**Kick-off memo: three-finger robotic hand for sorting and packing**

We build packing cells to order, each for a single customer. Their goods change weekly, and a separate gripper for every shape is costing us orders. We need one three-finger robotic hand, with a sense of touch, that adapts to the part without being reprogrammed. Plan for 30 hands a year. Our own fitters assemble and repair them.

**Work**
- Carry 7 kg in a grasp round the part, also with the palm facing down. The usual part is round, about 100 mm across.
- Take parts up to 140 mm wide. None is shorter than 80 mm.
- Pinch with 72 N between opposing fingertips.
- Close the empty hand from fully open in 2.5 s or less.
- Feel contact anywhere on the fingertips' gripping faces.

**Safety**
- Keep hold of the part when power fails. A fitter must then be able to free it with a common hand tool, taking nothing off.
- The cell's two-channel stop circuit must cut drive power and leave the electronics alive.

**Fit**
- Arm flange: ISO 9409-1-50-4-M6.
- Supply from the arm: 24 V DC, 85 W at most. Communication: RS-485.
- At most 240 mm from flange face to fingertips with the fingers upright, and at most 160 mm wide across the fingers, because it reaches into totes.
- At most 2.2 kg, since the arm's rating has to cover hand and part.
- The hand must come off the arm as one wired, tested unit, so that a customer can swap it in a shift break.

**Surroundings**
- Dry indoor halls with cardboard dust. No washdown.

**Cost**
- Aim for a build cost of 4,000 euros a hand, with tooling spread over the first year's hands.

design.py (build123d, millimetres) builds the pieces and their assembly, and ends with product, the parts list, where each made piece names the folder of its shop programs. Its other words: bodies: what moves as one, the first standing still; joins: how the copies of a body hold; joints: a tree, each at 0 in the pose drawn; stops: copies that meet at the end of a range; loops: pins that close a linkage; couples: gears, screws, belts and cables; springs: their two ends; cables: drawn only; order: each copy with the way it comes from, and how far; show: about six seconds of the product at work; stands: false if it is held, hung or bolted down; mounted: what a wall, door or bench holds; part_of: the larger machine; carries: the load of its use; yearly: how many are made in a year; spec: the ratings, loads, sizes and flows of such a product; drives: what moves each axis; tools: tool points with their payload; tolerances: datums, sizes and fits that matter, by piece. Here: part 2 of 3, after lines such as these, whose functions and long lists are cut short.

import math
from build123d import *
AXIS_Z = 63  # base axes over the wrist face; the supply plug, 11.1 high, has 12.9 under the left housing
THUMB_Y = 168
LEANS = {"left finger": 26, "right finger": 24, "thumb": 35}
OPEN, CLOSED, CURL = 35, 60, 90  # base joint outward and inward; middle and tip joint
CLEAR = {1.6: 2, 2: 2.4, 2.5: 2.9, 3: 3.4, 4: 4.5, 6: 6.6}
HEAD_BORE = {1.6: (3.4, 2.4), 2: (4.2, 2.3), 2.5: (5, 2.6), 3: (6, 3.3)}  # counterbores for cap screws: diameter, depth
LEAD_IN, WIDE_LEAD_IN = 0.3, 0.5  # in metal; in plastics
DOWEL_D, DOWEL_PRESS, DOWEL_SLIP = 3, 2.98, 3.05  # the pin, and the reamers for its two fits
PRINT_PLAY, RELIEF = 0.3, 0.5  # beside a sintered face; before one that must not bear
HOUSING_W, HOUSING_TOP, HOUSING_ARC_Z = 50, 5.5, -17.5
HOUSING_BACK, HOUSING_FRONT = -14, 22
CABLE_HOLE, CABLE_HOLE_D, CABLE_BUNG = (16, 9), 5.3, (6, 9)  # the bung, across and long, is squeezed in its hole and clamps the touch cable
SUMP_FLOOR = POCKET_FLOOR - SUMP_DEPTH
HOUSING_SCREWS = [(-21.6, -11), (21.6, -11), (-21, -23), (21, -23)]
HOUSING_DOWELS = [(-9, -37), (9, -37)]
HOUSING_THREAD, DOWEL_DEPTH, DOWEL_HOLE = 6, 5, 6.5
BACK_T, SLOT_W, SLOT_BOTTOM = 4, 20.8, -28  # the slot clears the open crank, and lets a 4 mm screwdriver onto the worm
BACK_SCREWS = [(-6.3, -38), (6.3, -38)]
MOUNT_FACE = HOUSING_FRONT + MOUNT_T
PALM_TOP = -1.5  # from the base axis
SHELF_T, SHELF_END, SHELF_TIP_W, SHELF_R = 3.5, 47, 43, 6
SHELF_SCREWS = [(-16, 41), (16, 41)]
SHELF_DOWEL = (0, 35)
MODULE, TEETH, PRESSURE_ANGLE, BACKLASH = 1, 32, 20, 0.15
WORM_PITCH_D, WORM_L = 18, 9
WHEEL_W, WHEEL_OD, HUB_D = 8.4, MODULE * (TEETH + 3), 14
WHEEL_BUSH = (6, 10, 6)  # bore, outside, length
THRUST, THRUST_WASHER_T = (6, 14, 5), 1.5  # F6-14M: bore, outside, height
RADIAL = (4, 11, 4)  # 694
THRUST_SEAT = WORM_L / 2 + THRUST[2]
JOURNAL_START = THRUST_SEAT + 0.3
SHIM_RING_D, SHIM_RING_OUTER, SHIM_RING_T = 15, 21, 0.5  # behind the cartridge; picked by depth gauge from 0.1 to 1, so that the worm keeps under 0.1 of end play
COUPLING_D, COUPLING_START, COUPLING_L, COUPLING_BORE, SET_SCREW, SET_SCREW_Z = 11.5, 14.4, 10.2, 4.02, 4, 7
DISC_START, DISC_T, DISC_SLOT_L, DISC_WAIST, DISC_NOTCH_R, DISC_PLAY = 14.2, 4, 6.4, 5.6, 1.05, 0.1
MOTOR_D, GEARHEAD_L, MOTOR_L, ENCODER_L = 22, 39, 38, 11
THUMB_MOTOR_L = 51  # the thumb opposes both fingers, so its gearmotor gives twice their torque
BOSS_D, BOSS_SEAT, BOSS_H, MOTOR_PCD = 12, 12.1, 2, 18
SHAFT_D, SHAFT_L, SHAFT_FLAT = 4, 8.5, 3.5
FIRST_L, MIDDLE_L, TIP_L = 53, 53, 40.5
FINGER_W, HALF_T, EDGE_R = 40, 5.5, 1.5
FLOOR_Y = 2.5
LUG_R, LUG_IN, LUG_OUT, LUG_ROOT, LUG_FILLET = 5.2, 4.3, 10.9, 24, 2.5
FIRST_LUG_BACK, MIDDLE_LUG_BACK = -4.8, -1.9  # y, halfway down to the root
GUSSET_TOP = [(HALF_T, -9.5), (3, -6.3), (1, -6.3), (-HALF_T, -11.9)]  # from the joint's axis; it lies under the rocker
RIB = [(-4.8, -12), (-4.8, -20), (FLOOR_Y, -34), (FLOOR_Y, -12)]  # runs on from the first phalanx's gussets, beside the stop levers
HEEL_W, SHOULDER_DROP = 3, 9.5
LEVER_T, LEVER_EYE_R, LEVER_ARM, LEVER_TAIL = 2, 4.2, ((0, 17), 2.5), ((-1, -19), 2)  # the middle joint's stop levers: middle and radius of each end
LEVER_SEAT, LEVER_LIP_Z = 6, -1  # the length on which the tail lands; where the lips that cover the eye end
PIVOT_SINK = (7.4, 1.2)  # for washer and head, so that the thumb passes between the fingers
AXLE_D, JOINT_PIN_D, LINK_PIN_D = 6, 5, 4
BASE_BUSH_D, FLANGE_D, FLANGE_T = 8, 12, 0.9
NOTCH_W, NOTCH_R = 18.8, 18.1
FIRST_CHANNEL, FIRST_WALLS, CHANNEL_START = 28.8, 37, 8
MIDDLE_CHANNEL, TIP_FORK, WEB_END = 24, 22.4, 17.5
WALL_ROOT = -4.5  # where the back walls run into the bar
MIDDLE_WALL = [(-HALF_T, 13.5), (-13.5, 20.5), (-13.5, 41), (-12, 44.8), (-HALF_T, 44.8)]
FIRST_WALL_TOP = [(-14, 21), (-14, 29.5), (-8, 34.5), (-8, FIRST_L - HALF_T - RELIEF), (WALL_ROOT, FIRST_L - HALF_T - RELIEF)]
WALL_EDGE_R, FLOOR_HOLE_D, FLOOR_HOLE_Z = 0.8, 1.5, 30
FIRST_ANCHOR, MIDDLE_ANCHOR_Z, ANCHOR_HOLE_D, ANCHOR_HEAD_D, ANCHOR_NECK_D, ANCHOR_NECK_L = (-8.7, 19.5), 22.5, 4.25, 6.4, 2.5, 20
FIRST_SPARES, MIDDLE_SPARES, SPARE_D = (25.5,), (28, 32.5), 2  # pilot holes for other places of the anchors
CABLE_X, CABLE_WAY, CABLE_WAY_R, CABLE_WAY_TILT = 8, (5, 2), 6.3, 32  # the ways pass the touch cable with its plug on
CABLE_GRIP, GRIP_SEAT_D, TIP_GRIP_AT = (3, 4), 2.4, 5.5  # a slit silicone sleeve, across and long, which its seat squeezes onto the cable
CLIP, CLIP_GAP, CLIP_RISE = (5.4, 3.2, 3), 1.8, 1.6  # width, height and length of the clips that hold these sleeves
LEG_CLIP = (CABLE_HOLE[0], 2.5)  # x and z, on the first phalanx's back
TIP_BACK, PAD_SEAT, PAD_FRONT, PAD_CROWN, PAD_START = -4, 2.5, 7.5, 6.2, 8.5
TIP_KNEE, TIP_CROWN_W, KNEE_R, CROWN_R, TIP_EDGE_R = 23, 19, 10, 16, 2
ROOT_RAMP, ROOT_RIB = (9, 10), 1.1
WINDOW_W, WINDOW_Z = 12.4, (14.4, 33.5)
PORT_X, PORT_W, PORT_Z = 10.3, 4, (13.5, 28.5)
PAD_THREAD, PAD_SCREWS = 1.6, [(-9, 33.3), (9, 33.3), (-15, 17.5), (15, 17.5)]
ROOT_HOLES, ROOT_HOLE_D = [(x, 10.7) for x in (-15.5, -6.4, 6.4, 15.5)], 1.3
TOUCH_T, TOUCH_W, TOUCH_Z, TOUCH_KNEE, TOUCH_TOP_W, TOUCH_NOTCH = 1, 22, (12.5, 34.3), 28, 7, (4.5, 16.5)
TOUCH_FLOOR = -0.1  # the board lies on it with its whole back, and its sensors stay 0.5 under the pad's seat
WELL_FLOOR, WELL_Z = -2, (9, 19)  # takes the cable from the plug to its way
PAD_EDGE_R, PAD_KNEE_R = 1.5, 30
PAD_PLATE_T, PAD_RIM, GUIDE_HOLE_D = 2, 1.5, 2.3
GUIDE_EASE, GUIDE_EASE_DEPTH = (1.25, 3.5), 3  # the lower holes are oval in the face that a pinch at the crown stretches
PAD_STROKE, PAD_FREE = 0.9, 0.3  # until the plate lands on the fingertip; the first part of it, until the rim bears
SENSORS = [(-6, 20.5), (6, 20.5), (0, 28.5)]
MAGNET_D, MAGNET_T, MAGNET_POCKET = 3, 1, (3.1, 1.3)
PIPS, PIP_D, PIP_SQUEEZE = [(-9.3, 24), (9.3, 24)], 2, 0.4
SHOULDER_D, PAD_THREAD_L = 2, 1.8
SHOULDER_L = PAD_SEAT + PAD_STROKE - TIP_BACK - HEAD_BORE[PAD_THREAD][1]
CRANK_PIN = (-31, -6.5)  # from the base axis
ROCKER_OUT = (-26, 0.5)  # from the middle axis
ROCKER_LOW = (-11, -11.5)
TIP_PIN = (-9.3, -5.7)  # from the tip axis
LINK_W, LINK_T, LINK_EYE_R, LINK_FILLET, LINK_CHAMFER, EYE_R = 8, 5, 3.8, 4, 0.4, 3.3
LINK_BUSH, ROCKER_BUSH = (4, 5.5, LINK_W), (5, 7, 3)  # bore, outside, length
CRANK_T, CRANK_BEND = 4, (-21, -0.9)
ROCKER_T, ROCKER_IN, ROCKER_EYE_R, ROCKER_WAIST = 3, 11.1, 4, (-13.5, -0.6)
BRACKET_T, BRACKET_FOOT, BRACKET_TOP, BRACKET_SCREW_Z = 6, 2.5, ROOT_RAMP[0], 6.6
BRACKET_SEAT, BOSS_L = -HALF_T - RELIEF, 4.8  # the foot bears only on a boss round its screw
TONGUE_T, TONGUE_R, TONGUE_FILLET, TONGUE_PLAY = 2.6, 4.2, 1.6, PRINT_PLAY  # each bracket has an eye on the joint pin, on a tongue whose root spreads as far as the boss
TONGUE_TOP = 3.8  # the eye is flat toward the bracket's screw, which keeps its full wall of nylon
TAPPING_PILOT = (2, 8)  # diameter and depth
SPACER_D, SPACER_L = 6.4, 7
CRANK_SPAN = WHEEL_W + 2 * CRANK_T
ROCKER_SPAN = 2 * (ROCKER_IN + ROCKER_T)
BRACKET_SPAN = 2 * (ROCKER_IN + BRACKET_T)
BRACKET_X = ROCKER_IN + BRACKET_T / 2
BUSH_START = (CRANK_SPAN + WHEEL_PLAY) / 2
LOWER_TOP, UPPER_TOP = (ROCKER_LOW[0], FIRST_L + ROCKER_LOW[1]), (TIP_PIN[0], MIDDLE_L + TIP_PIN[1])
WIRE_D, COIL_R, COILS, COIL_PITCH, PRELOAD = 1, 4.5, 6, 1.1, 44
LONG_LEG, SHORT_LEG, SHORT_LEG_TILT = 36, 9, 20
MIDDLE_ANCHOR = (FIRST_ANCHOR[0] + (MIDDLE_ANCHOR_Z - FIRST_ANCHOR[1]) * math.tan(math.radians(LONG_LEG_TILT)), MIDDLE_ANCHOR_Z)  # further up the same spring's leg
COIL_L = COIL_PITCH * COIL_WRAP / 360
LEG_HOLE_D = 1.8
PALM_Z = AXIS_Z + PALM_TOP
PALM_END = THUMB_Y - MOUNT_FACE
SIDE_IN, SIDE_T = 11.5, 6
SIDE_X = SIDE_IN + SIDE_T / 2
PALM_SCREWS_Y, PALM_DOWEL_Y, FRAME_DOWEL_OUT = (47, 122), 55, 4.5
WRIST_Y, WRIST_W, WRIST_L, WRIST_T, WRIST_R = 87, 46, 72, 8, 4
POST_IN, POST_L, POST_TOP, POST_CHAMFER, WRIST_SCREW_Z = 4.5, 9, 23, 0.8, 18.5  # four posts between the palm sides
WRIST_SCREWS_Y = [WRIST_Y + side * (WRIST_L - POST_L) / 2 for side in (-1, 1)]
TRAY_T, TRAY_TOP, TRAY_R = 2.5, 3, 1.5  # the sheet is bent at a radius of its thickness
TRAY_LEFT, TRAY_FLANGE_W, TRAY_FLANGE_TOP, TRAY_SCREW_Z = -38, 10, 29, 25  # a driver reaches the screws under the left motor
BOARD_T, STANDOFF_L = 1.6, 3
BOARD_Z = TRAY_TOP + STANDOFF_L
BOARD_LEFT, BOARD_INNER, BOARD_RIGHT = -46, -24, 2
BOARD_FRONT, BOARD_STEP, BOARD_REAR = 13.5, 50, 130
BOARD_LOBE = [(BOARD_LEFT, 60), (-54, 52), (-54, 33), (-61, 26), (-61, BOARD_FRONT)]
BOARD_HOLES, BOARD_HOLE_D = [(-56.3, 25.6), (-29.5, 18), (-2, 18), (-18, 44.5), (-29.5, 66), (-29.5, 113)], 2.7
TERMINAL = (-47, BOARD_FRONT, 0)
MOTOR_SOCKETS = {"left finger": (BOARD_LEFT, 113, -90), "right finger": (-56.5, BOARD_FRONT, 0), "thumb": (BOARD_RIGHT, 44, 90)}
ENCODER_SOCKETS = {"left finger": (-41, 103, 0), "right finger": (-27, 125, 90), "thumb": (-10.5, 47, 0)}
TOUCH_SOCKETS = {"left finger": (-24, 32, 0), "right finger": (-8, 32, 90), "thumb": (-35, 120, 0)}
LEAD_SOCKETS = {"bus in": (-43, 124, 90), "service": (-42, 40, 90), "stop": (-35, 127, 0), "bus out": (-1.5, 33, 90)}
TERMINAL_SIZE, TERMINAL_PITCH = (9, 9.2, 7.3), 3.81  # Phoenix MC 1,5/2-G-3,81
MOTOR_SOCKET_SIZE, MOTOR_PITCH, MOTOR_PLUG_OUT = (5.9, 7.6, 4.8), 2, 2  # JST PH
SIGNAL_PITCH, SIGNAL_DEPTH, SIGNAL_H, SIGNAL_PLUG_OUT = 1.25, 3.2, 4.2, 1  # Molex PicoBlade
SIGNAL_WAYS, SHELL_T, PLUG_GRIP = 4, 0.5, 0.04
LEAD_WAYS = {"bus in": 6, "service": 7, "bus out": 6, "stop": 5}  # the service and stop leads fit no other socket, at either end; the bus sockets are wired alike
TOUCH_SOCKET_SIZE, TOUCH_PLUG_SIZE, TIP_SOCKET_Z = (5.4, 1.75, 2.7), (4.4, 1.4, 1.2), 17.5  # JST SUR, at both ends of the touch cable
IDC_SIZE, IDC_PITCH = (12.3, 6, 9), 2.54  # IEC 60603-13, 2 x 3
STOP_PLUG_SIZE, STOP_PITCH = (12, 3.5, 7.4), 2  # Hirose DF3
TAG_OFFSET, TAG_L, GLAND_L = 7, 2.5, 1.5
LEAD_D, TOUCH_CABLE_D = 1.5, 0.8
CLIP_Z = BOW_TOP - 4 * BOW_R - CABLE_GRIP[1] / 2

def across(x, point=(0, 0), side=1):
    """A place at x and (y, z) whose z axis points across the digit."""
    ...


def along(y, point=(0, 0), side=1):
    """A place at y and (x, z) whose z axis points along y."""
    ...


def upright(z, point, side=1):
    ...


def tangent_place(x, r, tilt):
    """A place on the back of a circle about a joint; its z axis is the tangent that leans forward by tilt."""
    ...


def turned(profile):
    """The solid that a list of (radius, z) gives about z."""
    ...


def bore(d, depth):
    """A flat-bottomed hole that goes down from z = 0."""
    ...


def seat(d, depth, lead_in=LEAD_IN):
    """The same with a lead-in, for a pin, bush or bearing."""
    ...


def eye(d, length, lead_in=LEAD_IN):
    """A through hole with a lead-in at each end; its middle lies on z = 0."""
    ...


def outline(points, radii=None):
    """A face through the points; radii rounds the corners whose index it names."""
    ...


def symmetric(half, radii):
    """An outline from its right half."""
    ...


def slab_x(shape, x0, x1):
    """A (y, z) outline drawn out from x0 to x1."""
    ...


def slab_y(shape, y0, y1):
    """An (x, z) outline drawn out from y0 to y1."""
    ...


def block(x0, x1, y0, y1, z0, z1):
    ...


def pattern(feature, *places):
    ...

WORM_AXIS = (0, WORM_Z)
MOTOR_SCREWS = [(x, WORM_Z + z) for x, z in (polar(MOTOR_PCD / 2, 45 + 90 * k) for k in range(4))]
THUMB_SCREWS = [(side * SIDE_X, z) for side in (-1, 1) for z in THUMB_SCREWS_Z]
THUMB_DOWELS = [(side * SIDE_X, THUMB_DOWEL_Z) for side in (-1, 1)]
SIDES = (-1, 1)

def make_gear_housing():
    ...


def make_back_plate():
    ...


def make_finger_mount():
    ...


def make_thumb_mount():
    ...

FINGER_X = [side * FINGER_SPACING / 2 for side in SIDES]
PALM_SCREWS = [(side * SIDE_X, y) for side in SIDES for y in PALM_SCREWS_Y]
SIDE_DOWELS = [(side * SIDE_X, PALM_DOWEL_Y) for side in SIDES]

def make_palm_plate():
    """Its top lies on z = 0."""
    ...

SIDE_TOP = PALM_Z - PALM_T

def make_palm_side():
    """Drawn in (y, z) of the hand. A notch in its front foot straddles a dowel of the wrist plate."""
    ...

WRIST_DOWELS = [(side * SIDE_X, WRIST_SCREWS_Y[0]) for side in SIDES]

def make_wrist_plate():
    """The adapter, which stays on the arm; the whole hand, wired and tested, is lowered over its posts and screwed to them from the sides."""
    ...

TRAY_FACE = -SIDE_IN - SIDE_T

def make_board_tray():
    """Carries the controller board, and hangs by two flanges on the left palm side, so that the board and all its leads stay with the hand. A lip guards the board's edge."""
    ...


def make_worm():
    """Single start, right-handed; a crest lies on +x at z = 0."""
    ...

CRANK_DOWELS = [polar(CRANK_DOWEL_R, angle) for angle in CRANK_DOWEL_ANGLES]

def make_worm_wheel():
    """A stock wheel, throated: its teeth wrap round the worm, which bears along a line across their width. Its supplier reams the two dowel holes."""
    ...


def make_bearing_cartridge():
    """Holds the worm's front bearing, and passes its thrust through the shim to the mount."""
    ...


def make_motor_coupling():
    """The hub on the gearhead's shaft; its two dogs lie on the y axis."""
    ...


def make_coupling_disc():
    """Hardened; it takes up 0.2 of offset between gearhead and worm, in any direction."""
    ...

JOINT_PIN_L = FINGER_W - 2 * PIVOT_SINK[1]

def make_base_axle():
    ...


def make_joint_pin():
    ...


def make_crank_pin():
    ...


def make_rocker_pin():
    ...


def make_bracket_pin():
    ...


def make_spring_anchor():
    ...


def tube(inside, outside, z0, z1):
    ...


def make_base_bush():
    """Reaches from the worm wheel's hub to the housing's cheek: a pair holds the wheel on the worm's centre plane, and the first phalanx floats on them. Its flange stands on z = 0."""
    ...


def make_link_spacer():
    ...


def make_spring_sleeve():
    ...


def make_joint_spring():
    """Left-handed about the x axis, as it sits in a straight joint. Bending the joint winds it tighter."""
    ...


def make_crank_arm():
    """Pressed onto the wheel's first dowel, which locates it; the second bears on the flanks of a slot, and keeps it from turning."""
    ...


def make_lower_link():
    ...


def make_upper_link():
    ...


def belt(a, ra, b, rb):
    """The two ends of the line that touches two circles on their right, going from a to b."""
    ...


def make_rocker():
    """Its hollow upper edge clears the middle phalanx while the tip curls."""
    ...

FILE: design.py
def make_tip_bracket():
    """A lever about the joint pin. It turns on the pin until its foot lies on the fingertip's boss, and is then screwed down; its link eye is the straight joint's stop."""
    back, hollow_y, root = BRACKET_SEAT - BRACKET_FOOT, BRACKET_SEAT + TONGUE_FILLET, BRACKET_TOP - BOSS_L
    knee = (back, BRACKET_SCREW_Z - 2.6)
    flank = [*(p[:2] for p in belt((0, 0), TONGUE_R, (hollow_y, root), -TONGUE_FILLET)), (hollow_y, root), (BRACKET_SEAT, root)]
    with BuildPart() as bracket:
        with BuildSketch():
            add(outline([(BRACKET_SEAT, BRACKET_TOP), (back, BRACKET_TOP), knee, belt(knee, 0, TIP_PIN, EYE_R)[1][:2], (BRACKET_SEAT, TIP_PIN[1])], {2: 2.5}))
            with Locations(TIP_PIN):
                Circle(EYE_R)
        extrude(amount=BRACKET_T / 2, both=True)
        with BuildSketch():  # tongue
            add(outline(flank + [(y, -z) for y, z in reversed(flank)]))
            with Locations(*[(hollow_y, side * root) for side in SIDES]):
                Circle(TONGUE_FILLET, mode=Mode.SUBTRACT)
            Circle(TONGUE_R)
            with Locations((0, TONGUE_TOP)):
                Rectangle(2 * TONGUE_R, TONGUE_R, align=(Align.CENTER, Align.MIN), mode=Mode.SUBTRACT)
        extrude(amount=TONGUE_T / 2, both=True)
        add([eye(JOINT_PIN_D, TONGUE_T), Pos(*TIP_PIN) * eye(LINK_PIN_D, BRACKET_T)], mode=Mode.SUBTRACT)
        add(across(BRACKET_SEAT, (BRACKET_SCREW_Z, 0)) * bore(CLEAR[2.5], BRACKET_FOOT + 1), mode=Mode.SUBTRACT)
    return bracket.part


def lever_outline(more=0.0):
    ends = [(middle, r + more) for middle, r in (LEVER_TAIL, ((0, 0), LEVER_EYE_R), LEVER_ARM)]
    with BuildSketch() as shape:
        for a, b in zip(ends, ends[1:]):
            add(outline([p[:2] for p in (*belt(*a, *b), *belt(*b, *a))]))
        for middle, r in ends:
            with Locations(middle):
                Circle(r)
    return shape.sketch


def make_stop_lever():
    """Its arm is bonded in the middle phalanx, with a pin through eye and ear. Its tail stops the straight joint 18 from the pin, which keeps the pinch's pull on the nylon lugs low."""
    with BuildPart() as lever:
        with BuildSketch():
            add(lever_outline())
        extrude(amount=LEVER_T / 2, both=True)
        add(eye(JOINT_PIN_D, LEVER_T), mode=Mode.SUBTRACT)
    return lever.part


# ================================================================ phalanges
def phalanx_body(top, heel=True):
    """The full-width bar from a joint up to the given (y, z) corners, with rounded edges, and a square heel or a round one."""
    corners = [(-HALF_T, -HALF_T), (HALF_T, -HALF_T), *top]
    with BuildPart() as body:
        add(slab_x(outline(corners, {1: HALF_T} if heel else {0: HALF_T - 0.01, 1: HALF_T - 0.01}), -FINGER_W / 2, FINGER_W / 2))
        flanks = body.faces().sort_by(Axis.X)
        fillet(flanks[0].edges() + flanks[-1].edges(), EDGE_R)
    return body.part


def shoulder(length):
    """The upper end of a phalanx; it stays clear of the next one's heel."""
    return [(HALF_T, length - SHOULDER_DROP), (HEEL_W - HALF_T, length - HALF_T - RELIEF), (-HALF_T, length - HALF_T - RELIEF)]


def both_sides(shape, inside, outside):
    """A (y, z) outline drawn out between two distances from the middle plane, left and right."""
    return [slab_x(shape, *sorted((side * inside, side * outside))) for side in SIDES]


def inner_lugs(length, channel, back):
    """The reamed nylon runs on the ground pin, and a gusset ties each lug to its side wall. The next phalanx's web lands on their flat fronts at full bend."""
    front, knee, foot = (HALF_T, -HEEL_W), (back, -LUG_ROOT / 2), (FLOOR_Y, -LUG_ROOT)
    with BuildSketch() as lug:
        add(outline([knee, foot, (HALF_T, foot[1]), front, belt(front, 0, (0, 0), LUG_R)[1][:2], belt((0, 0), LUG_R, knee, 0)[0][:2]]))
        Circle(LUG_R)
    at = Pos(0, length)
    with BuildPart() as lugs:
        add(both_sides(at * lug.sketch, LUG_IN, channel / 2))
        add(both_sides(at * outline([*GUSSET_TOP, (-HALF_T, HALF_T), (HALF_T, HALF_T)]), LUG_OUT, channel / 2), mode=Mode.SUBTRACT)
        with BuildSketch(Plane.XZ.offset(-HALF_T)):  # blends the lugs into the floor between them
            with Locations((0, length - SHOULDER_DROP)):
                Rectangle(2 * LUG_IN, LUG_FILLET, align=(Align.CENTER, Align.MIN))
                RectangleRounded(2 * LUG_IN, SHOULDER_DROP, LUG_FILLET, align=(Align.CENTER, Align.MIN), mode=Mode.SUBTRACT)
        extrude(amount=HALF_T - FLOOR_Y)
        add(pattern(eye(JOINT_PIN_D, LUG_OUT - LUG_IN, WIDE_LEAD_IN), *[across(side * (LUG_IN + LUG_OUT) / 2, (0, length)) for side in SIDES]), mode=Mode.SUBTRACT)
    return lugs.part


def back_walls(points, radii, inside, outside):
    """The pair of walls that guard the links and carry the spring anchor. A hollow blends each into the phalanx's rounded edge."""
    inner, drop = WALL_ROOT, EDGE_R * (1 - math.cos(math.radians(45))) + 0.05
    shape = outline([*points, *[(inner, points[-1][1])] * (points[-1][0] < inner), (inner, points[0][1])], radii)
    start = (FINGER_W / 2 - drop, drop - HALF_T)
    end = (outside / 2, start[1] - (start[0] - outside / 2) / math.tan(math.radians(45 / 2)))
    with BuildPart() as walls:
        add(slab_x(shape, inside / 2, outside / 2))
        fillet([e for e in walls.faces().sort_by(Axis.X)[-1].edges() if e.center().Y < -HALF_T and e.center().Z < FIRST_L - HALF_T], WALL_EDGE_R)
        with BuildSketch(mode=Mode.PRIVATE) as hollow:
            with BuildLine():
                TangentArc(end, start, tangent=(0, 1))
                Polyline(start, (start[0], inner), (outside / 2 - WALL_EDGE_R, inner), (outside / 2 - WALL_EDGE_R, end[1]), end)
            make_face()
        add(extrude(hollow.sketch, FIRST_L, dir=(0, 0, 1), mode=Mode.PRIVATE) & slab_x(offset(shape, -WALL_EDGE_R, mode=Mode.PRIVATE), 0, FINGER_W))
        mirror(about=Plane.YZ)
    return walls.part


def upper_end(length, width):
    """What is cut from a phalanx's upper end, between its shoulders."""
    return block(-width / 2, width / 2, -HALF_T, HALF_T, length - SHOULDER_DROP, length)


def fork(width):
    return block(-width / 2, width / 2, -2 * HALF_T, HALF_T, -HALF_T, HALF_T)


def joint_holes(web):
    """In a phalanx's lower end: for the pin and its screws, the spring's leg and the cable."""
    leg = tangent_place(COIL_L / 2, COIL_R - (LEG_HOLE_D - WIRE_D) / 2, SHORT_LEG_TILT) * Rot(180, 0, 0) * bore(LEG_HOLE_D, SHORT_LEG + 0.5)
    way = tangent_place(CABLE_X, CABLE_WAY_R, CABLE_WAY_TILT) * block(*(side * size / 2 for size in CABLE_WAY for side in SIDES), -3, web)
    return [across(FINGER_W / 2) * bore(JOINT_PIN_D, FINGER_W), *pattern(bore(*PIVOT_SINK), *[across(side * FINGER_W / 2, side=side) for side in SIDES]), leg, way]


def cable_clip():
    """Its seat lies along z, and it stands on a face toward +y; a cable grip is pressed in between its jaws."""
    with BuildPart() as clip:
        with BuildSketch():
            with Locations((0, CLIP_RISE)):
                Rectangle(*CLIP[:2], align=(Align.CENTER, Align.MAX))
            Rectangle(CLIP_GAP, CLIP[1], align=(Align.CENTER, Align.MAX), mode=Mode.SUBTRACT)
            Circle(GRIP_SEAT_D / 2, mode=Mode.SUBTRACT)
        extrude(amount=CLIP[2] / 2, both=True)
    return clip.part


CHANNEL_CLIP_AT, LEG_CLIP_AT = Pos(CABLE_X, FLOOR_Y - CLIP_RISE, CLIP_Z), Pos(LEG_CLIP[0], -HALF_T - CLIP_RISE, LEG_CLIP[1])
TIP_GRIP = tangent_place(CABLE_X, CABLE_WAY_R, CABLE_WAY_TILT) * Pos(0, 0, TIP_GRIP_AT)


def anchor_holes(anchor, spares):
    heads = pattern(bore(ANCHOR_HEAD_D, (FINGER_W - BRACKET_SPAN) / 2), *[across(side * FINGER_W / 2, anchor, side) for side in SIDES])
    return [across(0, anchor) * eye(ANCHOR_HOLE_D, BRACKET_SPAN), *heads, *(across(FINGER_W / 2, (anchor[0], z)) * bore(SPARE_D, FINGER_W) for z in spares)]


LEVER_IN = FIRST_CHANNEL / 2
LEVER_OUT = LEVER_IN + LEVER_T


def lever_slots():
    """About the middle joint, in the first phalanx: each stop lever's tail lands on its slot's front, and swings out backward."""
    low, high = map(Vector, belt(*LEVER_TAIL, (0, 0), LEVER_EYE_R))
    rise, step = (high - low).normalized(), Vector(RELIEF, RELIEF)
    reach = math.hypot(*LEVER_TAIL[0]) + LEVER_TAIL[1] + RELIEF
    front = [low - rise * LEVER_SEAT, low + rise * LEVER_SEAT, low + rise * LEVER_SEAT + step, high + step]
    with BuildSketch(mode=Mode.PRIVATE) as slot:
        add(outline([*(tuple(p)[:2] for p in front), (-reach, 0), (-reach, front[0].Y)]))
        Circle(reach, mode=Mode.INTERSECT)
        fillet(slot.vertices().sort_by_distance(low)[0], LEVER_TAIL[1])
    return both_sides(Pos(0, FIRST_L) * slot.sketch, LEVER_IN - PRINT_PLAY, LEVER_OUT + PRINT_PLAY)


def make_first_phalanx():
    slope = math.radians(OPEN)
    landing = [(y, (HOUSING_TOP - y * math.sin(slope)) / math.cos(slope)) for y in (-HALF_T, -12)]  # lies on the back plate when the digit is open
    with BuildPart() as phalanx:
        add(phalanx_body(shoulder(FIRST_L), heel=False))
        add(back_walls(landing + FIRST_WALL_TOP, dict.fromkeys((2, 3, 4), 3), FIRST_CHANNEL, FIRST_WALLS))
        add(block(-FIRST_CHANNEL / 2, FIRST_CHANNEL / 2, -HALF_T, FLOOR_Y, CHANNEL_START, FIRST_L), mode=Mode.SUBTRACT)
        add(upper_end(FIRST_L, FIRST_CHANNEL), mode=Mode.SUBTRACT)
        add(across(NOTCH_W / 2) * bore(2 * NOTCH_R, NOTCH_W), mode=Mode.SUBTRACT)  # room for the worm wheel
        add([inner_lugs(FIRST_L, FIRST_CHANNEL, FIRST_LUG_BACK), *both_sides(Pos(0, FIRST_L) * outline(RIB), LUG_OUT, FIRST_CHANNEL / 2)])
        add(pattern(cable_clip(), CHANNEL_CLIP_AT, LEG_CLIP_AT))
        add(lever_slots(), mode=Mode.SUBTRACT)
        add(pattern(eye(BASE_BUSH_D, (FINGER_W - NOTCH_W) / 2, WIDE_LEAD_IN), *[across(side * (FINGER_W + NOTCH_W) / 4) for side in SIDES]), mode=Mode.SUBTRACT)
        add(anchor_holes(FIRST_ANCHOR, FIRST_SPARES), mode=Mode.SUBTRACT)
    return phalanx.part


def make_middle_phalanx():
    ears_in = LEVER_OUT + PRINT_PLAY
    with BuildPart() as phalanx:
        add(phalanx_body(shoulder(MIDDLE_L), heel=False))
        add(back_walls(MIDDLE_WALL, {2: 3, 3: 1}, MIDDLE_CHANNEL, BRACKET_SPAN))
        add(across(FINGER_W / 2, UPPER_TOP) * bore(2 * EYE_R, FINGER_W), mode=Mode.SUBTRACT)  # cradles in which the tip brackets land
        add(block(-MIDDLE_CHANNEL / 2, MIDDLE_CHANNEL / 2, -HALF_T, FLOOR_Y, WEB_END, MIDDLE_L), mode=Mode.SUBTRACT)
        add(upper_end(MIDDLE_L, MIDDLE_CHANNEL), mode=Mode.SUBTRACT)
        add([inner_lugs(MIDDLE_L, MIDDLE_CHANNEL, MIDDLE_LUG_BACK), CHANNEL_CLIP_AT * cable_clip()])
        add([fork(FIRST_CHANNEL), *joint_holes(9)], mode=Mode.SUBTRACT)
        add([*both_sides(lever_outline(PRINT_PLAY), LEVER_IN, ears_in), block(-ears_in, ears_in, -HALF_T, HALF_T, -HALF_T, LEVER_LIP_Z)], mode=Mode.SUBTRACT)  # pockets for the stop levers
        add(block(CABLE_X - CABLE_WAY[0] / 2, CABLE_X + CABLE_WAY[0] / 2, -2.5, FLOOR_Y, 9, WEB_END), mode=Mode.SUBTRACT)  # the cable's way through the web
        add(along(HALF_T, (0, FLOOR_HOLE_Z)) * bore(FLOOR_HOLE_D, HALF_T - FLOOR_Y), mode=Mode.SUBTRACT)
        add(anchor_holes(MIDDLE_ANCHOR, MIDDLE_SPARES), mode=Mode.SUBTRACT)
    return phalanx.part


def tip_outline(start, inset=0.0):
    """The arched outline of fingertip and pad, in (x, z)."""
    shape = symmetric([(FINGER_W / 2, start), (FINGER_W / 2, TIP_KNEE), (TIP_CROWN_W / 2, TIP_L)], {1: KNEE_R, 2: CROWN_R})
    return offset(shape, -inset, mode=Mode.PRIVATE) if inset else shape


def touch_outline(more=0.0):
    half = TOUCH_W / 2 + more
    return symmetric([(half, TOUCH_Z[0] - more), (half, TOUCH_KNEE + more / 2), (TOUCH_TOP_W / 2 + more / 2, TOUCH_Z[1] + more)], {})


def make_fingertip():
    with BuildPart() as tip:
        add(slab_y(tip_outline(PAD_START), TIP_BACK, PAD_SEAT))
        fillet([e for e in tip.faces().sort_by(Axis.Y)[0].edges() if e.center().Z > PAD_START + 1], TIP_EDGE_R)
        add(phalanx_body([(HALF_T, PAD_START), (PAD_SEAT, PAD_START), (TIP_BACK + EDGE_R, ROOT_RAMP[1] + EDGE_R), (-HALF_T, ROOT_RAMP[0])]))
        rib = outline([(-HALF_T - ROOT_RIB, HALF_T), (0, HALF_T), (0, ROOT_RAMP[1]), (TIP_BACK, ROOT_RAMP[1]), (-HALF_T - ROOT_RIB, HALF_T + 1.4)])
        add(fork(TIP_FORK), mode=Mode.SUBTRACT)
        add(slab_x(rib, 0.2 - ROCKER_IN, ROCKER_IN - 0.2))  # keeps the brackets upright
        add(both_sides(outline([(BRACKET_SEAT, BRACKET_TOP - BOSS_L), (WALL_ROOT, BRACKET_TOP - BOSS_L), (WALL_ROOT, BRACKET_TOP), (BRACKET_SEAT, BRACKET_TOP)]), TIP_FORK / 2, BRACKET_SPAN / 2))  # bosses
        add([*joint_holes(9.5), TIP_GRIP * eye(GRIP_SEAT_D, 2 * CABLE_GRIP[1])], mode=Mode.SUBTRACT)
        add(pattern(seat(JOINT_PIN_D, 1, WIDE_LEAD_IN), *pair(JOINT_PIN_L), *pair(TIP_FORK, way=-1)), mode=Mode.SUBTRACT)  # lead-ins
        with BuildSketch(*[Plane.YZ.offset(side * BRACKET_X) for side in SIDES]):  # pockets for the brackets' tongues
            with Locations((-HALF_T / 2, 0)):
                SlotCenterToCenter(HALF_T, 2 * (TONGUE_R + TONGUE_PLAY))
            with Locations((0, TONGUE_TOP + TONGUE_PLAY)):
                Rectangle(4 * HALF_T, TONGUE_R, align=(Align.CENTER, Align.MIN), mode=Mode.SUBTRACT)
        extrude(amount=TONGUE_T / 2 + TONGUE_PLAY, both=True, mode=Mode.SUBTRACT)
        add(slab_y(touch_outline(0.25), TOUCH_FLOOR, PAD_SEAT), mode=Mode.SUBTRACT)
        add(block(CABLE_X - CABLE_WAY[0] / 2, CABLE_X + CABLE_WAY[0] / 2, WELL_FLOOR, PAD_SEAT, *WELL_Z), mode=Mode.SUBTRACT)
        with BuildSketch(Plane.XZ):
            add(symmetric([(WINDOW_W / 2, WINDOW_Z[0]), (WINDOW_W / 2, WINDOW_Z[1])], {0: 1.2, 1: WINDOW_W / 2 - 0.1}))
            with Locations((PORT_X, sum(PORT_Z) / 2)):  # opening over the touch cable and the programming pads
                SlotOverall(PORT_Z[1] - PORT_Z[0], PORT_W, rotation=90)
        extrude(amount=HALF_T, mode=Mode.SUBTRACT)
        add(pattern(bore(*HEAD_BORE[PAD_THREAD]), *[along(TIP_BACK, p, -1) for p in PAD_SCREWS]), mode=Mode.SUBTRACT)
        add(pattern(bore(GUIDE_HOLE_D, PAD_SEAT - TIP_BACK), *[along(PAD_SEAT, p) for p in PAD_SCREWS]), mode=Mode.SUBTRACT)
        with BuildSketch(Plane.XZ.offset(-PAD_SEAT)):
            with Locations(*PAD_SCREWS[2:]):
                Ellipse(*GUIDE_EASE)
        extrude(amount=GUIDE_EASE_DEPTH, mode=Mode.SUBTRACT)
        add(pattern(bore(ROOT_HOLE_D, 1.7), *[along(TIP_BACK - 1, p, -1) for p in ROOT_HOLES]), mode=Mode.SUBTRACT)
        add(pattern(bore(*TAPPING_PILOT), *[along(BRACKET_SEAT, (side * BRACKET_X, BRACKET_SCREW_Z), -1) for side in SIDES]), mode=Mode.SUBTRACT)
    return tip.part


def make_pad_plate():
    """Moulded into the pad, it floats on four shoulder screws. A touch anywhere on the pad tips or sinks it, and brings its magnets nearer the Hall sensors; an overload lands it on the fingertip."""
    shape = tip_outline(PAD_START + RELIEF, PAD_RIM)
    with BuildPart() as plate:
        with BuildSketch():
            add(shape)
        extrude(amount=PAD_PLATE_T)
        for d, points in ((PAD_THREAD, PAD_SCREWS), (PIP_D, PIPS)):
            with Locations(*points):
                Hole(d / 2)
        add(magnet_pockets(), mode=Mode.SUBTRACT)
    return plate.part


def magnet_pockets():
    return pattern(bore(*MAGNET_POCKET), *[upright(0, p, -1) for p in SENSORS])

def make_finger_pad():
    """The plate's back lies on z = 0, and the pad thins toward the crown. Two pips hold the board down and the plate up, and weigh a light touch; the rim is the spring that weighs the grip."""
    plate, back = tip_outline(PAD_START + RELIEF, PAD_RIM), PAD_SEAT + PAD_STROKE
    flank = outline([(0, -PAD_STROKE), (TIP_L + 1, -PAD_STROKE), (TIP_L + 1, PAD_CROWN - back), (TIP_KNEE, PAD_FRONT - back), (0, PAD_FRONT - back)], {3: PAD_KNEE_R})
    with BuildPart() as pad:
        with BuildSketch(Plane.XY.offset(PAD_FREE - PAD_STROKE)):
            add(tip_outline(PAD_START + RELIEF))
        extrude(amount=PAD_FRONT - PAD_SEAT - PAD_FREE)
        add(slab_x(flank, -FINGER_W, FINGER_W), mode=Mode.INTERSECT)
        front = [f for f in pad.faces() if f.normal_at().Z > 0.5]
        fillet([e for f in front for e in f.edges() if e.center().Y > PAD_START + 1 and sum(e in g.edges() for g in front) == 1], PAD_EDGE_R)
        extrude(plate, PAD_PLATE_T, dir=(0, 0, 1), both=True, mode=Mode.SUBTRACT)
        add(pattern(bore(PIP_D, PAD_PLATE_T + back - TOUCH_FLOOR - TOUCH_T + PIP_SQUEEZE), *[upright(PAD_PLATE_T, p) for p in PIPS]))
    return pad.part


# ================================================================ boards
def make_touch_board():
    """The sensors are on its top, toward the pad; one corner is cut away for the cable."""
    with BuildPart() as board:
        with BuildSketch():
            add(touch_outline())
            with Locations((-TOUCH_NOTCH[0], TOUCH_NOTCH[1])):
                RectangleRounded(TOUCH_W, TOUCH_W, 1, align=Align.MAX, mode=Mode.SUBTRACT)
        extrude(amount=TOUCH_T)
    return board.part


BOARD_EDGE = [(BOARD_RIGHT, BOARD_FRONT), (BOARD_RIGHT, BOARD_STEP), (BOARD_INNER + 1, BOARD_STEP), (BOARD_INNER, BOARD_STEP + 1), (BOARD_INNER, BOARD_REAR), (BOARD_LEFT, BOARD_REAR), *BOARD_LOBE]


def make_controller_board():
    with BuildPart() as board:
        with BuildSketch():
            add(outline(BOARD_EDGE))
            with Locations(*BOARD_HOLES):
                Circle(BOARD_HOLE_D / 2, mode=Mode.SUBTRACT)
        extrude(amount=BOARD_T)
    return board.part


# ================================================================ bought parts
def make_gearhead():
    """Its face lies on z = 0, and the shaft points to +z."""
    with BuildPart() as head:
        Cylinder(MOTOR_D / 2, GEARHEAD_L, align=(Align.CENTER, Align.CENTER, Align.MAX))
        chamfer(head.edges().filter_by(GeomType.CIRCLE), 0.4)
        Cylinder(BOSS_D / 2, BOSS_H, align=(Align.CENTER, Align.CENTER, Align.MIN))
        add([tube(MOTOR_D - 0.6, MOTOR_D + 1, z, z + 0.5) for z in (-7, 5 - GEARHEAD_L)], mode=Mode.SUBTRACT)  # joints of cover, ring gear and flange
        with PolarLocations(MOTOR_PCD / 2, 4, 45):
            Cylinder(1, 2 * 4.5, mode=Mode.SUBTRACT)  # M2
        Cylinder(SHAFT_D / 2 + 0.05, 2 * 5, mode=Mode.SUBTRACT)
    return head.part


def make_gearhead_shaft():
    with BuildPart() as shaft:
        add(Pos(0, 0, SHAFT_L) * bore(SHAFT_D, SHAFT_L + 5))
        chamfer(shaft.edges().group_by(Axis.Z)[-1], LEAD_IN)
        add(block(SHAFT_FLAT - SHAFT_D / 2, SHAFT_D, -SHAFT_D, SHAFT_D, BOSS_H + 0.5, SHAFT_L), mode=Mode.SUBTRACT)
    return shaft.part


def make_motor(length=MOTOR_L):
    with BuildPart() as motor:
        add(Pos(0, 0, -GEARHEAD_L) * bore(MOTOR_D, length))
        chamfer(motor.edges().filter_by(GeomType.CIRCLE), 0.3)
    return motor.part


def make_encoder(motor_length=MOTOR_L):
    """The cap at the motor's rear; the motor's two tags and the ribbon's gland stand out of it."""
    end = -GEARHEAD_L - motor_length - ENCODER_L
    with BuildPart() as encoder:
        add(Pos(0, 0, end + ENCODER_L) * bore(MOTOR_D, ENCODER_L))
        fillet(encoder.edges().group_by(Axis.Z)[0], 1)
        with Locations((-TAG_OFFSET, 0, end)):
            Box(2.4, 7, 2 * GLAND_L)
        with Locations((0, -TAG_OFFSET, end), (0, TAG_OFFSET, end)):
            Box(2, 0.6, 2 * TAG_L)
    return encoder.part


def make_supply_terminal():
    """Stands on z = 0 with its mouth toward -y."""
    width, depth, height = TERMINAL_SIZE
    with BuildPart() as terminal:
        Box(width, depth, height, align=(Align.CENTER, Align.MIN, Align.MIN))
        for x in (side * TERMINAL_PITCH / 2 for side in SIDES):
            add(block(x - 1.6, x + 1.6, 0, depth - 2.5, 1, height - 1), mode=Mode.SUBTRACT)
            add(along(depth - 2.5, (x, height / 2)) * bore(0.8, 4))
    return terminal.part


def plug_nose(width, depth, length):
    """The keyed part of a plug that enters its socket; it goes down from z = 0."""
    with BuildPart() as nose:
        Box(width - 2 * SHELL_T, depth - 2 * SHELL_T, length, align=(Align.CENTER, Align.CENTER, Align.MAX))
        with Locations((0, depth / 2, 0)):
            Box(1, SHELL_T, length, align=(Align.CENTER, Align.MAX, Align.MAX))
    return nose.part


def socket(width, depth, length):
    """Its mouth lies on z = 0."""
    with BuildPart() as shell:
        Box(width, depth, length, align=(Align.CENTER, Align.CENTER, Align.MAX))
        add(plug_nose(width, depth, length - 1), mode=Mode.SUBTRACT)
    return shell.part


def plug(size, grip):
    with BuildPart() as housing:
        Box(*grip, align=(Align.CENTER, Align.CENTER, Align.MIN))
        add(plug_nose(size[0] + PLUG_GRIP, size[1], size[2] - 1))
    return housing.part


def signal_size(ways):
    return (SIGNAL_PITCH * (ways - 1) + 3, SIGNAL_DEPTH, SIGNAL_H)


def signal_plug(ways):
    return plug(signal_size(ways), (*signal_size(ways)[:2], SIGNAL_PLUG_OUT))


def make_stop_plug():
    """The ribbon leaves it on z = 0; a rib keys it."""
    with BuildPart() as housing:
        Box(*STOP_PLUG_SIZE, align=(Align.CENTER, Align.CENTER, Align.MAX))
        with Locations((0, STOP_PLUG_SIZE[1] / 2, -STOP_PLUG_SIZE[2])):
            Box(1, 1, 5, align=(Align.CENTER, Align.CENTER, Align.MIN))
        with Locations((0, 0, -STOP_PLUG_SIZE[2])), GridLocations(STOP_PITCH, 0, LEAD_WAYS["stop"], 1):
            Box(0.8, 0.8, 8, mode=Mode.SUBTRACT)
    return housing.part


def make_idc_plug():
    """The ribbon leaves it on z = 0."""
    with BuildPart() as housing:
        Box(*IDC_SIZE, align=(Align.CENTER, Align.CENTER, Align.MAX))
        with Locations((0, IDC_SIZE[1] / 2, -IDC_SIZE[2])):  # key
            Box(3.7, 1.4, 5, align=(Align.CENTER, Align.CENTER, Align.MIN))
        with Locations((0, 0, -IDC_SIZE[2])), GridLocations(IDC_PITCH, IDC_PITCH, 3, 2):
            Box(1, 1, 10, mode=Mode.SUBTRACT)
    return housing.part


def make_bearing_inner():
    return tube(RADIAL[0], 6.2, 0, RADIAL[2])


def make_bearing_outer():
    with BuildPart() as ring:
        add(tube(6.3, RADIAL[1], 0, RADIAL[2]))
        add([tube(6, 9.5, z, z + 0.3) for z in (0, RADIAL[2] - 0.3)], mode=Mode.SUBTRACT)  # shields
    return ring.part


def make_thrust_shaft_washer():
    """With the ball cage on it."""
    inside, outside, cage = THRUST[0] / 2, THRUST[1] / 2 - 0.1, THRUST[2] - THRUST_WASHER_T
    return turned([(inside, 0), (outside, 0), (outside, THRUST_WASHER_T), (outside - 0.7, THRUST_WASHER_T), (outside - 0.7, cage), (inside + 0.8, cage), (inside + 0.8, THRUST_WASHER_T), (inside, THRUST_WASHER_T)])


def make_thrust_housing_washer():
    return tube(THRUST[0] + 0.2, THRUST[1], THRUST[2] - THRUST_WASHER_T, THRUST[2])


def make_shim_ring_ring():
    with BuildPart() as ring:
        with BuildSketch():
            Circle(SHIM_RING_OUTER / 2)
            Circle(SHIM_RING_D / 2 + 0.03, mode=Mode.SUBTRACT)  # the hole runs a little over its nominal size
        extrude(amount=SHIM_RING_T)
    return ring.part


def cable_sleeve(outside, length):
    """Slit along one side, so that it goes round a cable that has its plugs on."""
    return tube(TOUCH_CABLE_D, outside, -length / 2, length / 2)


def sleeve_bush(inside, outside, length):
    """Its middle lies on z = 0."""
    return turned([(inside / 2, -length / 2), (outside / 2 - LEAD_IN, -length / 2), (outside / 2, LEAD_IN - length / 2), (outside / 2, length / 2 - LEAD_IN), (outside / 2 - LEAD_IN, length / 2),
                   (inside / 2, length / 2)])


def chamfered(shape, size):
    return shape.solid().chamfer(size, None, shape.edges().filter_by(GeomType.CIRCLE))


def dowel(length):
    return chamfered(Pos(0, 0, length) * bore(DOWEL_D, length), LEAD_IN)


def screw(d, length, head, key, top):
    """head: (radius, z) from the bearing face up; key: across the socket's flats."""
    with BuildPart() as piece:
        add(turned([(0, -length), (0.38 * d, -length), (d / 2, 0.12 * d - length), *head, (0, top)]))
        with BuildSketch(Plane.XY.offset(top)):
            RegularPolygon(key / 2, 6, major_radius=False)
        extrude(amount=-0.4 * d, mode=Mode.SUBTRACT)
    return piece.part


def cap_screw(d, length):
    """ISO 4762"""
    r, key = {2: (1.9, 1.5), 2.5: (2.25, 2), 3: (2.75, 2.5), 4: (3.5, 3)}[d]
    return screw(d, length, [(d / 2, 0), (r, 0), (r, 0.9 * d), (r - 0.08 * d, d)], key, d)


def button_screw(d, length):
    """ISO 7380"""
    r, high, key = {2.5: (2.35, 1.4, 1.5), 3: (2.85, 1.65, 2), 4: (3.8, 2.2, 2.5)}[d]
    dome = [(r * across_part, high * up_part) for across_part, up_part in ((1, 0.15), (0.91, 0.4), (0.78, 0.66), (0.62, 0.87), (0.45, 1))]
    return screw(d, length, [(d / 2, 0), (r, 0), *dome], key, high)


def tapping_screw(length):
    """A pan-head screw for plastics, 2.5 mm, with a cross recess."""
    with BuildPart() as piece:
        add(turned([(0, -length), (0.25, -length), (1.25, 2 - length), (1.25, 0), (2.4, 0), (2.4, 1.1), (2.15, 1.7), (1.6, 2.07), (0, 2.07)]))
        with Locations((0, 0, 2.07)), PolarLocations(0, 2, angular_range=180):
            Box(2.6, 0.6, 2.4, mode=Mode.SUBTRACT)
    return piece.part


def countersunk_screw(length):
    """ISO 10642 M3"""
    return screw(3, length, [(1.5, -1.86), (3.36, 0)], 2, 0)


def set_screw(d, length):
    """ISO 4026"""
    return screw(d, length, [(d / 2, 0)], d / 2, 0)


def shoulder_screw():
    """Its head bears on z = 0, and its shoulder on the pad plate."""
    head = [(PAD_THREAD / 2, -SHOULDER_L), (SHOULDER_D / 2, -SHOULDER_L), (SHOULDER_D / 2, 0), (1.5, 0), (1.5, 1.35), (1.35, 1.5)]
    return screw(PAD_THREAD, SHOULDER_L + PAD_THREAD_L, head, 1.5, 1.5)


WASHER = {2.5: (2.7, 6, 0.5), 3: (3.2, 7, 0.5), 4: (4.3, 9, 0.8)}  # ISO 7089: bore, outside, thickness


def washer(d):
    return tube(*WASHER[d][:2], 0, WASHER[d][2])


# ================================================================ where things stand
DIGITS = list(LEANS)
HOUSING = dict(zip(DIGITS, [Pos(FINGER_X[0], 0, AXIS_Z), Pos(FINGER_X[1], 0, AXIS_Z), Pos(0, THUMB_Y, AXIS_Z) * Rot(0, 0, 180)]))
FIRST = {d: HOUSING[d] * Rot(LEANS[d], 0, 0) for d in DIGITS}
MIDDLE = {d: FIRST[d] * Pos(0, 0, FIRST_L) for d in DIGITS}
TIP = {d: MIDDLE[d] * Pos(0, 0, MIDDLE_L) for d in DIGITS}
PAD = {d: TIP[d] * Plane((0, PAD_SEAT + PAD_STROKE, 0), x_dir=(-1, 0, 0), z_dir=(0, 1, 0)).location for d in DIGITS}
DRIVE = {d: HOUSING[d] * along(0, WORM_AXIS) for d in DIGITS}  # z runs along the worm, toward the motor
WORM = {d: DRIVE[d] * Rot(0, 0, -TEETH * LEANS[d]) for d in DIGITS}
FINGER_MOUNT, FINGER_DRIVE, FINGER_WORM = ({d: frames[d] for d in DIGITS[:2]} for frames in (HOUSING, DRIVE, WORM))
FLIP = Rot(180, 0, 0)
MOTOR_AT = Pos(0, 0, MOUNT_FACE) * Rot(180, 0, 0)


def on_board(x, y, turn):
    return Pos(x, y, BOARD_Z + BOARD_T) * Rot(0, 0, turn)


def lying(point, heading, roll=0):
    """The place of a loose plug; its lead leaves it along heading."""
    return Pos(*point) * Rot(0, 0, heading + 90) * Rot(90, 0, 0) * Rot(0, 0, roll)


MOTOR_MOUTH = {d: on_board(*p) * Pos(0, 0, MOTOR_SOCKET_SIZE[2] / 2) * Rot(90, 0, 0) for d, p in MOTOR_SOCKETS.items()}
ENCODER_MOUTH, TOUCH_MOUTH, LEAD_MOUTH = ({name: on_board(*p) * Pos(0, 0, height) for name, p in sockets.items()}
                                          for sockets, height in ((ENCODER_SOCKETS, SIGNAL_H), (TOUCH_SOCKETS, TOUCH_SOCKET_SIZE[2]), (LEAD_SOCKETS, SIGNAL_H)))
PALE_PLUGS = {"bus in": lying((-143, 14, SIGNAL_DEPTH / 2), 90), "service": lying((-112, 126, SIGNAL_DEPTH / 2), 200)}
BLACK_PLUGS = {"stop": lying((-44, 236, STOP_PLUG_SIZE[0] / 2), -20, 90), "bus out": Plane((38, 27, 9), x_dir=(0, 1, 0), z_dir=(1, 0, 2)).location * FLIP}
TIP_MOUTH = {d: TIP[d] * Plane((TOUCH_SOCKET_SIZE[2] / 2, TOUCH_FLOOR - TOUCH_SOCKET_SIZE[1] / 2, TIP_SOCKET_Z), x_dir=(0, 0, 1), z_dir=(1, 0, 0)).location for d in DIGITS}


def each(frames, piece, *places):
    """Copies of a piece at the given places in each digit."""
    return [frame * place * piece for frame in frames.values() for place in places or [Location()]]


def pair(span, point=(0, 0), way=1):
    """The two ends of a pin, facing out (or in)."""
    return [across(side * span / 2, point, way * side) for side in SIDES]


def plates(inside, thickness):
    return [across(side * (inside + thickness / 2)) for side in SIDES]


def link_place(start, end):
    return across(0, start) * Rot(0, 0, math.degrees(math.atan2(end[1] - start[1], end[0] - start[0])))


if __name__ == "__main__":
    pivot_screw, pivot_washer, pin_screw, frame_screw = button_screw(3, 6), washer(3), button_screw(2.5, 4), cap_screw(3, 10)
    pivot_heads = 2 * WASHER[3][2]
    joint_pin, spring, sleeve, anchor = make_joint_pin(), make_joint_spring(), make_spring_sleeve(), make_spring_anchor()
    spacer, link_bush, palm_side, short_dowel = make_link_spacer(), sleeve_bush(*LINK_BUSH), make_palm_side(), dowel(10)
    sunk_screw, board_spacer, board_screw = countersunk_screw(12), tube(2.7, 5, 0, STANDOFF_L), button_screw(2.5, 8)
    motor_size = (MOTOR_SOCKET_SIZE[0], MOTOR_SOCKET_SIZE[2], MOTOR_SOCKET_SIZE[1])
    small_socket, small_plug, lead_plug = socket(*signal_size(SIGNAL_WAYS)), signal_plug(SIGNAL_WAYS), signal_plug(LEAD_WAYS["bus in"])
    wide_mouths = {name: mouth for name, mouth in LEAD_MOUTH.items() if name.startswith("bus")}
    service_plug = signal_plug(LEAD_WAYS["service"])
    bearing_places, thrust_places = ([FLIP * Pos(0, 0, z), Pos(0, 0, z)] for z in (JOURNAL_START, WORM_L / 2))
    spacer_span, wrist_screw, tray_screw = 2 * ROCKER_IN - SPACER_L, cap_screw(4, 16), cap_screw(2.5, 8)
    touch_socket, touch_plug, cable_grip = socket(*TOUCH_SOCKET_SIZE), plug(TOUCH_SOCKET_SIZE, TOUCH_PLUG_SIZE), cable_sleeve(*CABLE_GRIP)
    small_washer, anchor_heads = washer(2.5), BRACKET_SPAN + 2 * WASHER[2.5][2]
    assembly = Compound(children=[
        Location() * make_wrist_plate(),  # Wrist plate-1
        *[upright(WRIST_T + FRAME_DOWEL_OUT, p, -1) * short_dowel for p in WRIST_DOWELS],  # Frame dowel
        *[across(side * SIDE_X) * palm_side for side in SIDES],  # Palm side
        *[upright(SIDE_TOP + FRAME_DOWEL_OUT, p, -1) * short_dowel for p in SIDE_DOWELS],  # Frame dowel
        *[along(PALM_END + FRAME_DOWEL_OUT, (x, AXIS_Z + z), -1) * short_dowel for x, z in THUMB_DOWELS],  # Frame dowel
        Pos(0, 0, PALM_Z) * make_palm_plate(),  # Palm plate-1
        *[across(x, (y, WRIST_SCREW_Z), side) * wrist_screw for y in WRIST_SCREWS_Y for side, x in zip(SIDES, (TRAY_FACE - TRAY_T, SIDE_IN + SIDE_T))],  # Wrist screw
        *[upright(PALM_Z, p) * sunk_screw for p in PALM_SCREWS],  # Palm screw
        *each(FINGER_MOUNT, make_finger_mount()),  # Finger mount
        *each(FINGER_MOUNT, short_dowel, upright(PALM_TOP + SHELF_T, SHELF_DOWEL, -1)),  # Shelf dowel
        *each(FINGER_MOUNT, washer(4), *[upright(PALM_TOP + SHELF_T, p) for p in SHELF_SCREWS]),  # Shelf washer
        *each(FINGER_MOUNT, button_screw(4, 10), *[upright(PALM_TOP + SHELF_T + WASHER[4][2], p) for p in SHELF_SCREWS]),  # Shelf screw
        HOUSING["thumb"] * make_thumb_mount(),  # Thumb mount-1
        *[HOUSING["thumb"] * along(HOUSING_FRONT + HEAD_BORE[3][1], p, -1) * frame_screw for p in THUMB_SCREWS],  # Thumb mount screw
        Location() * make_board_tray(),  # Board tray-1
        *[across(TRAY_FACE - TRAY_T, (y, TRAY_SCREW_Z), -1) * tray_screw for y in WRIST_SCREWS_Y],  # Tray screw
        Pos(0, 0, BOARD_Z) * make_controller_board(),  # Controller board-1
        *[upright(TRAY_TOP, p) * board_spacer for p in BOARD_HOLES],  # Board spacer
        *[upright(BOARD_Z + BOARD_T, p) * small_washer for p in BOARD_HOLES],  # Board washer
        *[upright(BOARD_Z + BOARD_T + WASHER[2.5][2], p) * board_screw for p in BOARD_HOLES],  # Board screw
        *each(FINGER_DRIVE, make_gearhead(), MOTOR_AT),  # Gearhead
        *each(FINGER_DRIVE, make_motor(), MOTOR_AT),  # Motor
        *each(FINGER_DRIVE, make_encoder(), MOTOR_AT),  # Encoder
        *each(FINGER_WORM, make_gearhead_shaft(), MOTOR_AT),  # Gearhead shaft
        DRIVE["thumb"] * MOTOR_AT * make_gearhead(),  # Thumb gearhead-1
        DRIVE["thumb"] * MOTOR_AT * make_motor(THUMB_MOTOR_L),  # Thumb motor-1
        DRIVE["thumb"] * MOTOR_AT * make_encoder(THUMB_MOTOR_L),  # Thumb encoder-1
        WORM["thumb"] * MOTOR_AT * make_gearhead_shaft(),  # Thumb gearhead shaft-1
        *each(HOUSING, cap_screw(2, 6), *[along(HOUSING_FRONT + HEAD_BORE[2][1], p, -1) for p in MOTOR_SCREWS]),  # Motor screw
        *each(WORM, make_motor_coupling(), Pos(0, 0, COUPLING_START)),  # Motor coupling
        *each(WORM, set_screw(SET_SCREW, 4), across(SHAFT_FLAT - SHAFT_D / 2 + 4, (0, COUPLING_START + SET_SCREW_Z))),  # Set screw
        *each(WORM, make_coupling_disc(), Pos(0, 0, DISC_START)),  # Coupling disc
        *each(HOUSING, make_gear_housing()),  # Gear housing
        *each(HOUSING, short_dowel, *[along(HOUSING_FRONT - DOWEL_DEPTH, p) for p in HOUSING_DOWELS]),  # Housing dowel
        *each(HOUSING, frame_screw, *[along(MOUNT_FACE, p) for p in HOUSING_SCREWS]),  # Housing screw
        *each(HOUSING, cable_sleeve(*CABLE_BUNG), upright(SUMP_FLOOR - CABLE_BUNG[1] / 2, CABLE_HOLE)),  # Cable bung
        *each(HOUSING, make_back_plate()),  # Back plate
        *each(HOUSING, cap_screw(2.5, 6), *[along(HOUSING_BACK - BACK_T + HEAD_BORE[2.5][1], p, -1) for p in BACK_SCREWS]),  # Back plate screw
        *each(WORM, make_worm()),  # Worm
        *each(DRIVE, make_thrust_shaft_washer(), *thrust_places),  # Thrust bearing shaft washer
        *each(DRIVE, make_thrust_housing_washer(), *thrust_places),  # Thrust bearing housing washer
        *each(DRIVE, make_bearing_inner(), *bearing_places),  # Worm bearing inner ring
        *each(DRIVE, make_bearing_outer(), *bearing_places),  # Worm bearing outer ring
        *each(DRIVE, make_bearing_cartridge(), Pos(0, 0, THRUST_SEAT)),  # Bearing cartridge
        *each(DRIVE, make_shim_ring_ring(), Pos(0, 0, HOUSING_FRONT - SHIM_RING_T)),  # Worm shim
        *each(FIRST, make_worm_wheel(), across(0)),  # Worm wheel
        *each(FIRST, chamfered(tube(*WHEEL_BUSH[:2], 0, WHEEL_BUSH[2]), LEAD_IN), *pair(CRANK_SPAN, way=-1)),  # Wheel bush
        *each(FIRST, make_crank_arm(), *plates(WHEEL_W / 2, CRANK_T)),  # Crank arm
        *each(FIRST, dowel(16), *[across(-8, p) for p in CRANK_DOWELS]),  # Crank dowel
        *each(FIRST, make_crank_pin(), across(0, CRANK_PIN)),  # Crank pin
        *each(FIRST, pin_screw, *pair(CRANK_SPAN, CRANK_PIN)),  # Crank pin screw
        *each(HOUSING, make_base_axle(), across(0)),  # Base axle
        *each(HOUSING, pivot_washer, *pair(HOUSING_W)),  # Pivot washer
        *each(MIDDLE, pivot_washer, *pair(JOINT_PIN_L)),  # Pivot washer
        *each(TIP, pivot_washer, *pair(JOINT_PIN_L)),  # Pivot washer
        *each(HOUSING, pivot_screw, *pair(HOUSING_W + pivot_heads)),  # Pivot screw
        *each(MIDDLE, pivot_screw, *pair(JOINT_PIN_L + pivot_heads)),  # Pivot screw
        *each(TIP, pivot_screw, *pair(JOINT_PIN_L + pivot_heads)),  # Pivot screw
        *each(FIRST, make_first_phalanx()),  # First phalanx
        *each(FIRST, make_base_bush(), *pair(2 * BUSH_START)),  # Base bush
        *each(MIDDLE, make_middle_phalanx()),  # Middle phalanx
        *each(MIDDLE, make_stop_lever(), *plates(LEVER_IN, LEVER_T)),  # Stop lever
        *each(MIDDLE, joint_pin, across(0)),  # Joint pin
        *each(TIP, joint_pin, across(0)),  # Joint pin
        *each(MIDDLE, spring),  # Joint spring
        *each(TIP, spring),  # Joint spring
        *each(MIDDLE, sleeve, across(0)),  # Spring sleeve
        *each(TIP, sleeve, across(0)),  # Spring sleeve
        *each(FIRST, anchor, across(0, FIRST_ANCHOR)),  # Spring anchor
        *each(MIDDLE, anchor, across(0, MIDDLE_ANCHOR)),  # Spring anchor
        *each(FIRST, small_washer, *pair(BRACKET_SPAN, FIRST_ANCHOR)),  # Anchor washer
        *each(MIDDLE, small_washer, *pair(BRACKET_SPAN, MIDDLE_ANCHOR)),  # Anchor washer
        *each(FIRST, pin_screw, *pair(anchor_heads, FIRST_ANCHOR)),  # Anchor screw
        *each(MIDDLE, pin_screw, *pair(anchor_heads, MIDDLE_ANCHOR)),  # Anchor screw
        *each(FIRST, cable_grip, LEG_CLIP_AT),  # Cable grip
        *each(FIRST, cable_grip, CHANNEL_CLIP_AT),  # Cable grip
        *each(MIDDLE, cable_grip, CHANNEL_CLIP_AT),  # Cable grip
        *each(TIP, cable_grip, TIP_GRIP),  # Cable grip
        *each(FIRST, make_lower_link(), link_place(CRANK_PIN, LOWER_TOP)),  # Lower link
        *each(MIDDLE, make_upper_link(), link_place(ROCKER_OUT, UPPER_TOP)),  # Upper link
        *each(FIRST, link_bush, across(0, CRANK_PIN), across(0, LOWER_TOP)),  # Link bush
        *each(MIDDLE, link_bush, across(0, ROCKER_OUT), across(0, UPPER_TOP)),  # Link bush
        *each(MIDDLE, make_rocker(), *plates(ROCKER_IN, ROCKER_T)),  # Rocker
        *each(MIDDLE, sleeve_bush(*ROCKER_BUSH), *plates(ROCKER_IN, ROCKER_T)),  # Rocker bush
        *each(MIDDLE, make_rocker_pin(), across(0, ROCKER_LOW), across(0, ROCKER_OUT)),  # Rocker pin
        *each(MIDDLE, small_washer, *pair(ROCKER_SPAN, ROCKER_OUT)),  # Rocker washer
        *each(MIDDLE, pin_screw, *pair(ROCKER_SPAN, ROCKER_LOW), *pair(ROCKER_SPAN + 2 * WASHER[2.5][2], ROCKER_OUT)),  # Rocker pin screw
        *each(MIDDLE, spacer, *pair(spacer_span, ROCKER_OUT)),  # Outer link spacer
        *each(MIDDLE, spacer, *pair(spacer_span, ROCKER_LOW)),  # Link spacer
        *each(TIP, spacer, *pair(spacer_span, TIP_PIN)),  # Link spacer
        *each(TIP, make_fingertip()),  # Fingertip
        *each(TIP, make_tip_bracket(), *plates(ROCKER_IN, BRACKET_T)),  # Tip bracket
        *each(TIP, tapping_screw(10), *[along(BRACKET_SEAT - BRACKET_FOOT, (side * BRACKET_X, BRACKET_SCREW_Z), -1) for side in SIDES]),  # Bracket screw
        *each(TIP, make_bracket_pin(), across(0, TIP_PIN)),  # Bracket pin
        *each(TIP, pin_screw, *pair(BRACKET_SPAN, TIP_PIN)),  # Bracket pin screw
        *each(PAD, make_touch_board(), Pos(0, 0, TOUCH_FLOOR - PAD_SEAT - PAD_STROKE)),  # Touch board
        *each(TIP_MOUTH, touch_socket),  # Tip socket
        *each(TIP_MOUTH, touch_plug),  # Tip plug
        *each(PAD, make_pad_plate()),  # Pad plate
        *each(PAD, make_finger_pad()),  # Finger pad
        *each(PAD, chamfered(Pos(0, 0, MAGNET_T) * bore(MAGNET_D, MAGNET_T), 0.15), *[upright(MAGNET_POCKET[1] - MAGNET_T, p) for p in SENSORS]),  # Pad magnet
        *each(TIP, shoulder_screw(), *[along(TIP_BACK + HEAD_BORE[PAD_THREAD][1], p, -1) for p in PAD_SCREWS]),  # Pad screw
        on_board(*TERMINAL) * make_supply_terminal(),  # Supply terminal-1
        *each(MOTOR_MOUTH, socket(*motor_size)),  # Motor socket
